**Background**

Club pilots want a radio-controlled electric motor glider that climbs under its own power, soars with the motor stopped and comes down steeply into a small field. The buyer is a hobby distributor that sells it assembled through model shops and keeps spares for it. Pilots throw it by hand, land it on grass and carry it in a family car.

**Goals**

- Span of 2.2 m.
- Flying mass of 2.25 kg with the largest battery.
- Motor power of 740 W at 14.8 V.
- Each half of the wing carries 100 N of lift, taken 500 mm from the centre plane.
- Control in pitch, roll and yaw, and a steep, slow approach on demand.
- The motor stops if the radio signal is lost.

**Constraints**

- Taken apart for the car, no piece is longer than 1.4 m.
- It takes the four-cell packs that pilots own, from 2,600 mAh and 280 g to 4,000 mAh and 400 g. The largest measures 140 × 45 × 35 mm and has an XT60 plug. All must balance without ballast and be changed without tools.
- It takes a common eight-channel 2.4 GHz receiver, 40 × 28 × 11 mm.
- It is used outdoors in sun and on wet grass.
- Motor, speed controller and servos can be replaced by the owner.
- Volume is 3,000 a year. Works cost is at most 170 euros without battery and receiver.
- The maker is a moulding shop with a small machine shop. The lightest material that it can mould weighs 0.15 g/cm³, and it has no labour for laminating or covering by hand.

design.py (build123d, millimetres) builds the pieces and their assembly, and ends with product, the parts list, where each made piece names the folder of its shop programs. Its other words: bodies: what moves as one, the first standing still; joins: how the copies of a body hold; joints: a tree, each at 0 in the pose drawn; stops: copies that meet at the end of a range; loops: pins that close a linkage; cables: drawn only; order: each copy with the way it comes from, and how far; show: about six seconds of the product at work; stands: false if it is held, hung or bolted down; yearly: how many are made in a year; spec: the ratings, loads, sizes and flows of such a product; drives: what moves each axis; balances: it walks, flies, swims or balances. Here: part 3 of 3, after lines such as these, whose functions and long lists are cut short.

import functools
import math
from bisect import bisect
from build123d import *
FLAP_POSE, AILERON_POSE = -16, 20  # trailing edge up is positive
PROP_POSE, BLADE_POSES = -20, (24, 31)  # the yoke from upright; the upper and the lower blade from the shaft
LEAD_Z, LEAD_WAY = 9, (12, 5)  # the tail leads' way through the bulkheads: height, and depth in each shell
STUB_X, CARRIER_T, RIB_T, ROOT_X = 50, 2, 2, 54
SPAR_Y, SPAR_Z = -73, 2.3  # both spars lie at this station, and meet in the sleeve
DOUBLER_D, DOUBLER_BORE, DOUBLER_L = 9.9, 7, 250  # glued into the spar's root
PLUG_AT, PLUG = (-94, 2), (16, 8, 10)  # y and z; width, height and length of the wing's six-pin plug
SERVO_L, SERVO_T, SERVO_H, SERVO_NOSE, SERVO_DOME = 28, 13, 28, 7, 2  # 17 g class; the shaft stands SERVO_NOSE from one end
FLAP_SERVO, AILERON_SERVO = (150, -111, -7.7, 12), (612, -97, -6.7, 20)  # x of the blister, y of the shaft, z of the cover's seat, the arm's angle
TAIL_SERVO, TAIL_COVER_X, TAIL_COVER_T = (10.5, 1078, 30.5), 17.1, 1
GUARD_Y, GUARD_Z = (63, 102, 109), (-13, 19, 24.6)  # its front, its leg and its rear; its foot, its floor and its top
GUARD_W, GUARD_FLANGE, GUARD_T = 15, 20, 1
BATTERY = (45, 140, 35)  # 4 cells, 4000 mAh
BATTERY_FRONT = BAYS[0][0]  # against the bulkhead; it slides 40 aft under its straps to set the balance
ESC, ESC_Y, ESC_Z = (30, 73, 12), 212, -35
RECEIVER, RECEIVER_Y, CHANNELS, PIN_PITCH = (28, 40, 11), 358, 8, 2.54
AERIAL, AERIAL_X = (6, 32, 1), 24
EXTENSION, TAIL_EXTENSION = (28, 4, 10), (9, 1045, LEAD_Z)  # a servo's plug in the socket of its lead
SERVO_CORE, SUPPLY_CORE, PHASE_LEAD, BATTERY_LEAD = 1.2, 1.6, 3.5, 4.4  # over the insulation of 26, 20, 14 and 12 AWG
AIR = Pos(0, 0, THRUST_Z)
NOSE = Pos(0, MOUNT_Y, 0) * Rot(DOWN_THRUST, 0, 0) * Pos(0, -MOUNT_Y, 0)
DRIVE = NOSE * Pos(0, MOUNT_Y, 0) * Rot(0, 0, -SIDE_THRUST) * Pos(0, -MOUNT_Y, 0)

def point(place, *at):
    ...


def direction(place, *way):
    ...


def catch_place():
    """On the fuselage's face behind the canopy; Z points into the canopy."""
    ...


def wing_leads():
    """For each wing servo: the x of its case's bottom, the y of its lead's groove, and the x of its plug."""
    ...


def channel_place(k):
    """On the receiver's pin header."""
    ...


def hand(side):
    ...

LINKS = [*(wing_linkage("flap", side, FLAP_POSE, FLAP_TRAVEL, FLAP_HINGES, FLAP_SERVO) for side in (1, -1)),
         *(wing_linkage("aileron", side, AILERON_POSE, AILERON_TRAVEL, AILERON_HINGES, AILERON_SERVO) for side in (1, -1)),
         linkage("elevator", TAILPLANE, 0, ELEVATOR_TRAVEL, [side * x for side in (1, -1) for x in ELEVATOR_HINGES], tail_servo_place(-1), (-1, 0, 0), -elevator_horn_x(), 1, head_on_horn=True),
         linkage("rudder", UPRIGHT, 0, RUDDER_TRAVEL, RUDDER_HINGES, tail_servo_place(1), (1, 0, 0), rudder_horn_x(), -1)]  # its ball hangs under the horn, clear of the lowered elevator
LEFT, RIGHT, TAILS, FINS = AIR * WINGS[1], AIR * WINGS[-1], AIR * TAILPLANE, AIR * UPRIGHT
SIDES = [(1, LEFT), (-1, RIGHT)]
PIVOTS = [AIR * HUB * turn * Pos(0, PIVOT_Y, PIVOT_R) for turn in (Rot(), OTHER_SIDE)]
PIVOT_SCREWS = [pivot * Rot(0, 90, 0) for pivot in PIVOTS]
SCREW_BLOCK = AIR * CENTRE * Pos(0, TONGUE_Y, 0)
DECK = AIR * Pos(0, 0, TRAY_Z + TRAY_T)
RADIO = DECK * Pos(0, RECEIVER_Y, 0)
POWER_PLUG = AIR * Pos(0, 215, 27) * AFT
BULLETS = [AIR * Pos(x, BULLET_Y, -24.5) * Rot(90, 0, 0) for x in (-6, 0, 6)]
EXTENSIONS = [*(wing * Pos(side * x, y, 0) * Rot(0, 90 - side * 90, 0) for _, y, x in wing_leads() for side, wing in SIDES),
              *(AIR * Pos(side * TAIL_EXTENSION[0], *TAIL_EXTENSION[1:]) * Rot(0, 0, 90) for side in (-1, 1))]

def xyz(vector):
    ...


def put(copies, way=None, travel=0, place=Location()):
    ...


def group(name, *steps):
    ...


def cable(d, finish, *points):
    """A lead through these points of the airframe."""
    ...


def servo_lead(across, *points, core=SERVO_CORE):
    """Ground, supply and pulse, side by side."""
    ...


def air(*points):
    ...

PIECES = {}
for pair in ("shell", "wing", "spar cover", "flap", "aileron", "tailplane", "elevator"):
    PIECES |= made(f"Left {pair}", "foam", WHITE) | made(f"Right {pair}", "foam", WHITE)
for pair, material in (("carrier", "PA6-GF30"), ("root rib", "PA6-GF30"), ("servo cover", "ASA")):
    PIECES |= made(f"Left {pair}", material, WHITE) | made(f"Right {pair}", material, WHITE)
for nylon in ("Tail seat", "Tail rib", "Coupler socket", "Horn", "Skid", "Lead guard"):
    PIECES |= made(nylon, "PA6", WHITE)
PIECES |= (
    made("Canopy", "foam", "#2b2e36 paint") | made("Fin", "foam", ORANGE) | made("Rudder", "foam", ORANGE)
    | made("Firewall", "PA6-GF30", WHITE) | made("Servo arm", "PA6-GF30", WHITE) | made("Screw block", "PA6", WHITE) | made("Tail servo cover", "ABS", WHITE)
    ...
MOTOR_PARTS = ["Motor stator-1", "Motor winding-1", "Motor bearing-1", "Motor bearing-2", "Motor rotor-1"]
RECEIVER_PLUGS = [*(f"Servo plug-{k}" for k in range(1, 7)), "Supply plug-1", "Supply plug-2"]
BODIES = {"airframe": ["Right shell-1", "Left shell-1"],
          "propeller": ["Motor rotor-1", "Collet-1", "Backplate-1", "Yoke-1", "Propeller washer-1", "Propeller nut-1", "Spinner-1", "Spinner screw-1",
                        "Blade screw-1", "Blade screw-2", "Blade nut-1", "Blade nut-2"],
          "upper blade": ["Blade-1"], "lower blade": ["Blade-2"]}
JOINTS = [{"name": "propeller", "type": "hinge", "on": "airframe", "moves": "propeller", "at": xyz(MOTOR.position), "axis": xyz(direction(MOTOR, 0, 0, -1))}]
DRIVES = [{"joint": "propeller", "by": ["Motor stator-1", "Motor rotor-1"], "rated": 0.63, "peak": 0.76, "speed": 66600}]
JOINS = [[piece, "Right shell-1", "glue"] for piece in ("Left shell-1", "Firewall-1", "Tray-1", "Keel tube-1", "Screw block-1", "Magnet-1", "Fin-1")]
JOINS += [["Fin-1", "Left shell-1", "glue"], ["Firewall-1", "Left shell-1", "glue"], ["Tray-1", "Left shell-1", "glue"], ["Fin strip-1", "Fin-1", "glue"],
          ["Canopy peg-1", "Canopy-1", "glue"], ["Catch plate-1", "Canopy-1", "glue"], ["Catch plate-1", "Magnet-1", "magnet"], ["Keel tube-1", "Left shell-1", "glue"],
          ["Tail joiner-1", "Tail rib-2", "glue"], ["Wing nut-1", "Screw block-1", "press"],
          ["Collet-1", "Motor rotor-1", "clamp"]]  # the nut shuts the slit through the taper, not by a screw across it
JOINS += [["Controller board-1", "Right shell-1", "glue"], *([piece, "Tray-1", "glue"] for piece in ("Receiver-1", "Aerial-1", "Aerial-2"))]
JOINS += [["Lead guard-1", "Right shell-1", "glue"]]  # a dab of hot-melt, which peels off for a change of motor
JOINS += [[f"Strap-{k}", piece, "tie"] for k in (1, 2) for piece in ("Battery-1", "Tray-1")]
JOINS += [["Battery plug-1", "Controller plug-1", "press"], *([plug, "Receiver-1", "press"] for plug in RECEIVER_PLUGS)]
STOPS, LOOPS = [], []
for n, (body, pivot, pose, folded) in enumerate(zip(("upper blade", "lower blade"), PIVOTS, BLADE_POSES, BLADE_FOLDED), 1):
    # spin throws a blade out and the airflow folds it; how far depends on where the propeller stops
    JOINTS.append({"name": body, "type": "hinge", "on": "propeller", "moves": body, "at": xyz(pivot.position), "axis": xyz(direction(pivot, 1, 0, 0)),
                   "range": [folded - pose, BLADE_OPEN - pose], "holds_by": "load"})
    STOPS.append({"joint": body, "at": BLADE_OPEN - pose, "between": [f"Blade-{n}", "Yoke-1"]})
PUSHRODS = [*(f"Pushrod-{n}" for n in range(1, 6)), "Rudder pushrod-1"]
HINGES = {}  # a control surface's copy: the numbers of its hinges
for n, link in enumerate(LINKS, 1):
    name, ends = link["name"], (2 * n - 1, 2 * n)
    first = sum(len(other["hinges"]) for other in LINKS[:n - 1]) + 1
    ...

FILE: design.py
for n, side in enumerate((1, -1), 1):
    own = hand(side)
    JOINS += [[piece, f"{own} wing-1", "glue"] for piece in (f"Spar-{n}", f"{own} spar cover-1", f"{own} root rib-1", f"Skid-{n}", f"Wing plug-{n}")]
    JOINS += [[f"{own} carrier-1", f"{own} shell-1", "glue"], [f"Wing socket-{n}", f"{own} carrier-1", "glue"], ["Sleeve-1", f"{own} carrier-1", "glue"],
              [f"Spar doubler-{n}", f"Spar-{n}", "glue"], [f"Spar-{n}", f"{own} root rib-1", "glue"], [f"Aileron strip-{n}", f"{own} aileron-1", "glue"],
              [f"Tail seat-{n}", "Fin-1", "glue"], [f"Tail rib-{n}", f"{own} tailplane-1", "glue"], [f"Tail strip-{n}", f"{own} tailplane-1", "glue"],
              [f"Tail strip-{n + 2}", f"{own} elevator-1", "glue"], [f"Coupler socket-{n}", f"{own} elevator-1", "glue"],
              [f"Tail insert-{n}", f"Tail seat-{n}", "press"], [f"Coupler insert-{n}", f"Coupler socket-{n}", "press"]]


def servo_steps(n, way, place=Location()):
    """The arm goes on the centred servo, and the servo into its pocket."""
    arm = LINKS[n - 1]["arm"]
    return [group(f"servo {n}", put([f"Servo-{n}", f"Servo output-{n}"]), put(f"Servo arm-{n}", (0, 0, 1), 8, arm), put(f"Arm screw-{n}", (0, 0, 1), 10, arm)), put(f"@servo {n}", way, 35, place)]


def pushrod_steps(n, way, place=Location()):
    """The links are screwed on the rod, and their balls to arm and horn."""
    link, ends = LINKS[n - 1], (2 * n - 1, 2 * n)
    steps = [group(f"pushrod {n}", put(PUSHRODS[n - 1]), *(put([f"Link socket-{k}", f"Link ball-{k}"], (-1, 0, 0), 14, socket) for k, socket in zip(ends, link["sockets"]))),
             put(f"@pushrod {n}", way, 30, place)]
    for k, screw in zip(ends, link["screws"]):
        steps += [put(f"Link screw-{k}", (0, 0, 1), 10.5, screw), put(f"Link nut-{k}", (0, 0, -1), 3, screw)]
    return steps


def hinge_steps(n, surface, *fitted, first=()):
    """Hinges into the fixed part, and the control surface, with what is glued to it, onto them."""
    link = LINKS[n - 1]
    return [*(put([f"Hinge fork-{k}", f"Hinge eye-{k}"], (0, 1, 0), 20, link["frame"]) for k in HINGES[surface]),
            group(surface[:-2].lower(), *first, put(surface), *(put(copy, (0, 0, -1), 15, link["surface"]) for copy in fitted)), put(f"@{surface[:-2].lower()}", (0, 1, 0), 70, link["surface"])]


def wing_steps(n, side, wing):
    own, below = hand(side), (0, 0, -1)
    return [group(f"{own.lower()} wing", put(f"{own} wing-1"), put(f"Spar-{n}", below, 25, wing), put(f"Spar doubler-{n}", (-side, 0, 0), DOUBLER_L + 5, wing),
                  put(f"{own} root rib-1", (-side, 0, 0), 65, wing), put(f"Wing plug-{n}", (-side, 0, 0), 15, wing),
                  put(f"{own} spar cover-1", below, 15, wing), put(f"Skid-{n}", below, 15, wing), *servo_steps(n, below, wing), *servo_steps(n + 2, below, wing),
                  put([f"Servo connector-{k}" for k in (n, n + 2)], below, 20, wing),
                  *hinge_steps(n, f"{own} flap-1", f"Horn-{n}"), *hinge_steps(n + 2, f"{own} aileron-1", f"Aileron strip-{n}", f"Horn-{n + 2}"),
                  *pushrod_steps(n, below, wing), *pushrod_steps(n + 2, below, wing), put(f"{own} servo cover-1", below, 30, wing), put(f"{own} servo cover-2", below, 30, wing)),
            put(f"@{own.lower()} wing", (side, 0, 0), 70, wing)]


def insert_group(name, piece, insert, way=(0, 0, 1), place=Location()):
    """A brass insert is set hot, before its piece meets the foam."""
    return group(name, put(piece), put(insert, way, 10, place))


def tail_steps(n, side):
    """The right half carries joiner, coupler and horn; the left half slides onto them."""
    own, right = hand(side), side < 0
    socket = insert_group(f"socket {n}", f"Coupler socket-{n}", f"Coupler insert-{n}")
    return [group(f"{own.lower()} tail", put(f"{own} tailplane-1"), put(f"Tail strip-{n}", (0, 0, -1), 10), put(f"Tail rib-{n}", (-side, 0, 0), 20),
                  *hinge_steps(5, f"{own} elevator-1", f"Tail strip-{n + 2}", f"@socket {n}", *["Horn-5"] * right, first=[socket]),
                  *[put("Tail joiner-1", (1, 0, 0), 90), put("Coupler-1", (1, 0, 0), 20)] * right),
            put(f"@{own.lower()} tail", (side, 0, 0), 105), put(f"Tail screw-{n}", (0, 0, 1), 10), put(f"Coupler screw-{n}", (0, 0, 1), 6)]


FROM_LEFT, FROM_RIGHT, FROM_FRONT, FROM_ABOVE = (1, 0, 0), (-1, 0, 0), (0, -1, 0), (0, 0, 1)
ORDER = [
    put("Right shell-1"),
    put("Firewall-1", FROM_LEFT, 40),
    insert_group("screw block", "Screw block-1", "Wing nut-1", (0, 0, -1), SCREW_BLOCK), put("@screw block", FROM_LEFT, 15),
    put(["Keel tube-1", "Magnet-1"], FROM_LEFT, 15), put("Tray-1", FROM_LEFT, 45),
    group("fin", put("Fin-1"), put("Fin strip-1", FROM_LEFT, 10)), put("@fin", FROM_LEFT, 25),
    put("Left shell-1", FROM_LEFT, 60),
    put("Right carrier-1", FROM_RIGHT, 15, RIGHT), put("Sleeve-1", FROM_LEFT, 110), put("Left carrier-1", FROM_LEFT, 15, LEFT),
    *(put(f"Wing socket-{n}", (side, 0, 0), 15, wing) for n, (side, wing) in enumerate(SIDES, 1)),
    *(step for n, way in ((1, FROM_LEFT), (2, FROM_RIGHT)) for step in (insert_group(f"seat {n}", f"Tail seat-{n}", f"Tail insert-{n}"), put(f"@seat {n}", way, 20))),
    # each tail servo is plugged in outside, and its plug goes in through the servo's pocket and straight forward
    *({"put": [f"Servo connector-{n}"], "path": [[0, 38, 0], [side * 25, 0, 0]]} for n, side in ((5, -1), (6, 1))),
    *servo_steps(5, FROM_RIGHT), *servo_steps(6, FROM_LEFT), put("Tail servo cover-1", FROM_RIGHT, 10), put("Tail servo cover-2", FROM_LEFT, 10),
    *hinge_steps(6, "Rudder-1", "Horn-6"), *pushrod_steps(6, FROM_LEFT),
    *tail_steps(2, -1), *tail_steps(1, 1), *pushrod_steps(5, FROM_FRONT),
    *wing_steps(1, 1, LEFT), *wing_steps(2, -1, RIGHT), put("Wing screw-1", FROM_ABOVE, 55, SCREW_BLOCK),
    # drive, radio and battery go in, and come out again, under the canopy
    {"put": MOTOR_PARTS, "path": [xyz(direction(NOSE, 0, 105, 0)), [0, 0, 120]]}, put([f"Motor screw-{k}" for k in range(1, 5)], FROM_FRONT, 10, DRIVE),
    {"put": ["Lead guard-1"], "path": [xyz(direction(NOSE, 0, 80, 0)), [0, 0, 120]]},
    put(["Controller board-1", "Controller heat sink-1"], FROM_ABOVE, 140), put([f"Bullet connector-{k}" for k in (1, 2, 3)], (0, 0.2, 1), 120),
    group("receiver", put("Receiver-1"), *(put(plug, FROM_ABOVE, 10) for plug in RECEIVER_PLUGS)),
    *({"put": copies, "path": [[0, -75, 10], [0, 0, 120]]} for copies in (["@receiver"], ["Aerial-1", "Aerial-2"])),
    {"put": ["Battery-1"], "path": [[0, 25, 0], [0, 0, 120]]},
    {"put": ["Strap-1", "Strap-2"], "in_place": "threaded"},  # they lie open in the tray's slots before the shells are shut, and are only closed here
    group("battery plugs", put("Controller plug-1"), put("Battery plug-1", FROM_FRONT, 10)), put("@battery plugs", FROM_ABOVE, 85),

    group("propeller", put("Yoke-1"), *(put(f"Blade-{n}", (0, 0, 1), 15, pivot) for n, pivot in enumerate(PIVOTS, 1)),
          *(step for n, place in enumerate(PIVOT_SCREWS, 1) for step in (put(f"Blade screw-{n}", (0, 0, 1), 22, place), put(f"Blade nut-{n}", (0, 0, -1), 7, place)))),
    *(put(copy, FROM_FRONT, travel, DRIVE) for copy, travel in (("Collet-1", 20), ("Backplate-1", 30), ("@propeller", 125), ("Propeller washer-1", 15), ("Propeller nut-1", 15),
                                                                ("Spinner-1", 30), ("Spinner screw-1", 32))),
    group("canopy", put("Canopy-1"), put("Canopy peg-1", FROM_FRONT, 30), put("Catch plate-1", (0, 0, -1), 5, catch_place())),
    {"put": ["@canopy"], "turn": {"at": xyz(point(AIR, 0, 113, 55)), "axis": [1, 0, 0], "angle": 12}, "path": [[0, 14, 3], [0, 0, 70]]},
]

# Supply rails
#   14.8 V, 50 A (60 A for ten seconds): battery, XT60, two 12 AWG silicone leads, controller.
#   Motor phases, 50 A: controller, three bullet connectors, three 14 AWG silicone leads. The controller senses the rotor by its back-EMF and brakes it by shorting the phases.
#   5.5 V, 8 A: the controller's regulator, two 20 AWG leads with 5 A plugs to receiver channels 1 and 8, the receiver's bus. Six stalled servos take 7.2 A.
# Receiver channels, each a three-core lead (ground, 5.5 V, pulse) to the servo's own driver and potentiometer
#   1 controller, 8 its second supply lead; 2 and 3 right flap and aileron, 6 and 7 left aileron and flap, through the six-pole plugs at the wing roots; 4 elevator and 5 rudder, through the boom.
# Stop: the controller cuts the motor without a signal, and when it is hot or the battery low. Pulling the XT60 isolates everything.
# A flight pack has no fuse, which would cut off the servos too; its balance lead is left out
CABLES, ESC_FRONT, ESC_REAR = [], ESC_Y - ESC[1] / 2, ESC_Y + ESC[1] / 2 - 14
GUARD_LEAD_Z = GUARD_Z[1] + GUARD_T + PHASE_LEAD / 2 + 0.1
for k, colour, bullet in zip((-1, 0, 1), ("red rubber", "yellow rubber", "black rubber"), BULLETS):
    in_guard = [(54.5, 17.3), (58.5, 20.8), *((y, GUARD_LEAD_Z) for y in (64, 80, 99)), (106.5, 18.7), (109.5, 11), (109.5, 0), (109, -12)]
    CABLES += [cable(PHASE_LEAD, colour, *(point(AIR * NOSE, k * 3.7, y, z) for y, z in in_guard), *air((k * 4.5, 112.5, -19.5), (k * 6, 122, -24.3)), point(bullet, 0, 0, 11)),
               cable(PHASE_LEAD, colour, point(bullet, 0, 0, -11), *air((k * 6, 163, -26.5), (k * 6, ESC_FRONT, ESC_Z + 3.5)))]
for k, colour in ((-1, "red rubber"), (1, "black rubber")):
    CABLES += [cable(BATTERY_LEAD, colour, point(DECK, k * 13, BATTERY_FRONT + 7, BATTERY[2]), *air((k * 13, 128, 23.5), (k * 12, 140, 27), (k * 4, 192, 27)), point(POWER_PLUG, k * 3.6, 0, -8)),
               cable(BATTERY_LEAD, colour, point(POWER_PLUG, k * 3.6, 0, 16), *air((k * 3.6, 260, 27), (k * 3.6, 292, 25), (k * 3.6, 312, 16), (k * 3.6, 320, -1), (k * 3, 312, -19), (k * 2.3, 295, -26.5),
                                                                                   (k * 2.2, 265, -27.5), (k * 2.2, ESC_REAR, ESC_Z + 4.5)))]


def ends_of(connector):
    return [point(connector, way * EXTENSION[0] / 2, 0, 0) for way in (-1, 1)]


def from_receiver(k, *points, core=SERVO_CORE):
    """A lead from its plug on channel k."""
    return servo_lead((0, 1, 0), *(point(RADIO * channel_place(k), 0, 0, z) for z in (14, 17)), *points, core=core)


for k, side in ((0, -1), (CHANNELS - 1, 1)):
    way = [(10, 342, 9), (10, 336, 11), (10, 330, 6), (11, 327, -8), (12, 320, -21), (13, 305, -25.5), (13.4, 265, -26.5), (13.4, 250, -30), (13.4, ESC_REAR, ESC_Z + 3)]
    CABLES += from_receiver(k, *air(*((side * x, y, z) for x, y, z in way)), core=SUPPLY_CORE)
for link, connector, k, side in zip(LINKS[4:], EXTENSIONS[4:], (3, 4), (-1, 1)):
    # the hump in the last bay lets the plug be drawn out through the servo's pocket
    x, (socket, plug) = side * LEAD_WAY[1] / 2, ends_of(connector)
    CABLES += from_receiver(k, *air((side * 1.5, 347, 10), (side * 1.5, 356, 14), (x, 400, LEAD_Z + 1), (x, 425, LEAD_Z), (x, 440, LEAD_Z), (x, 930, LEAD_Z), (x, 945, LEAD_Z), (x, 958, 18), (x, 968, 44),
                                    (x, 982, 51), (x, 996, 44), (2 * x, 1006, 18), (side * TAIL_EXTENSION[0], 1020, LEAD_Z)), socket)
    CABLES += servo_lead((0, 0, 1), plug, *air((side * TAIL_EXTENSION[0], 1063, LEAD_Z), (side * TAIL_SERVO[0], 1067.5, 8)), point(link["servo"], SERVO_NOSE, 0, 5.5 - SERVO_H))
for n, ((side, wing), channels) in enumerate(zip(SIDES, ((5, 6), (2, 1)))):
    def on_wing(*points):
        return [point(wing, side * x, y, z) for x, y, z in points]
    plug_y, plug_z = PLUG_AT
    for k, x, y in zip(channels, (4, 7), (plug_y - 1.5, plug_y - 4.5)):
        CABLES += from_receiver(k, *air((side * x, 348, 12), (side * x, 365, 28), (side * x, 400, 53)), *on_wing((x + 5, y - 3, plug_z), (x + 14, y, plug_z), (30, y, plug_z), (ROOT_X - RIB_T - PLUG[2], y, plug_z)))
    for (x, y, _), connector, servo in zip(wing_leads(), EXTENSIONS[n:4:2], (FLAP_SERVO, AILERON_SERVO)):
        socket, plug = ends_of(connector)
        CABLES += servo_lead((0, 0, 1), *on_wing((ROOT_X - RIB_T + PLUG[2], min(y, plug_y + 6), plug_z), (ROOT_X + 18, y, 0), (ROOT_X + 23, y, 0)), socket)
        CABLES += servo_lead((0, 0, 1), plug, *on_wing((x, y, 0), (x + 4, y - 2, 0), (x + 5.5, servo[1] + SERVO_NOSE, 0)))
for side in (1, -1):
    CABLES.append(cable(1.2, "grey rubber", *(point(RADIO, side * x, y, z) for x, y, z in ((10, RECEIVER[1] / 2, 5), (11, 25, 5), (17, 30, 5), (AERIAL_X - 1, 25, 3), (AERIAL_X, AERIAL[1] / 2, AERIAL[2])))))

product = {
    "name": "Electric motor glider, 2.2 m span",
    "yearly": 3000,
    "pieces": PIECES,
    "bodies": BODIES,
    "joins": JOINS,
    "joints": JOINTS,
    "stops": STOPS,
    "loops": LOOPS,
    "drives": DRIVES,
    "cables": CABLES,
    "order": ORDER,
    "balances": True,
    "stands": False,
    "show": [
        {"move": {"left flap": -FLAP_POSE, "right flap": -FLAP_POSE, "left aileron": -AILERON_POSE, "right aileron": -AILERON_POSE}, "seconds": 0.8},
        {"move": {"propeller": 290, "upper blade": 90 - BLADE_POSES[0], "lower blade": 90 - BLADE_POSES[1]}, "seconds": 0.8},
        {"move": {"propeller": 1010, "left aileron": 5, "right aileron": -35, "rudder": -25, "elevator": 20}, "seconds": 1.1, "steady": True},
        {"move": {"propeller": 1730, "left aileron": -35, "right aileron": 5, "rudder": 25, "elevator": -20}, "seconds": 1.1, "steady": True},
        {"move": {"propeller": 2160, "upper blade": 0, "lower blade": 0, "left aileron": -AILERON_POSE, "right aileron": -AILERON_POSE, "rudder": 0, "elevator": 0}, "seconds": 1},
        {"move": {"left flap": -44, "right flap": -44, "left aileron": 5, "right aileron": 5, "elevator": -5}, "seconds": 1.2},
    ],
    # the load is each wing's lift at 8 g
    "spec": {"size": [2206, 1266, None], "grams": 2250, "volts": 14.8, "watts": 740,
             "loads": [{"on": f"Spar-{n}", "newtons": 100, "way": [0, 0, 1], "at": xyz(point(wing, side * 500, SPAR_Y, SPAR_Z))} for n, (side, wing) in enumerate(SIDES, 1)]},
}
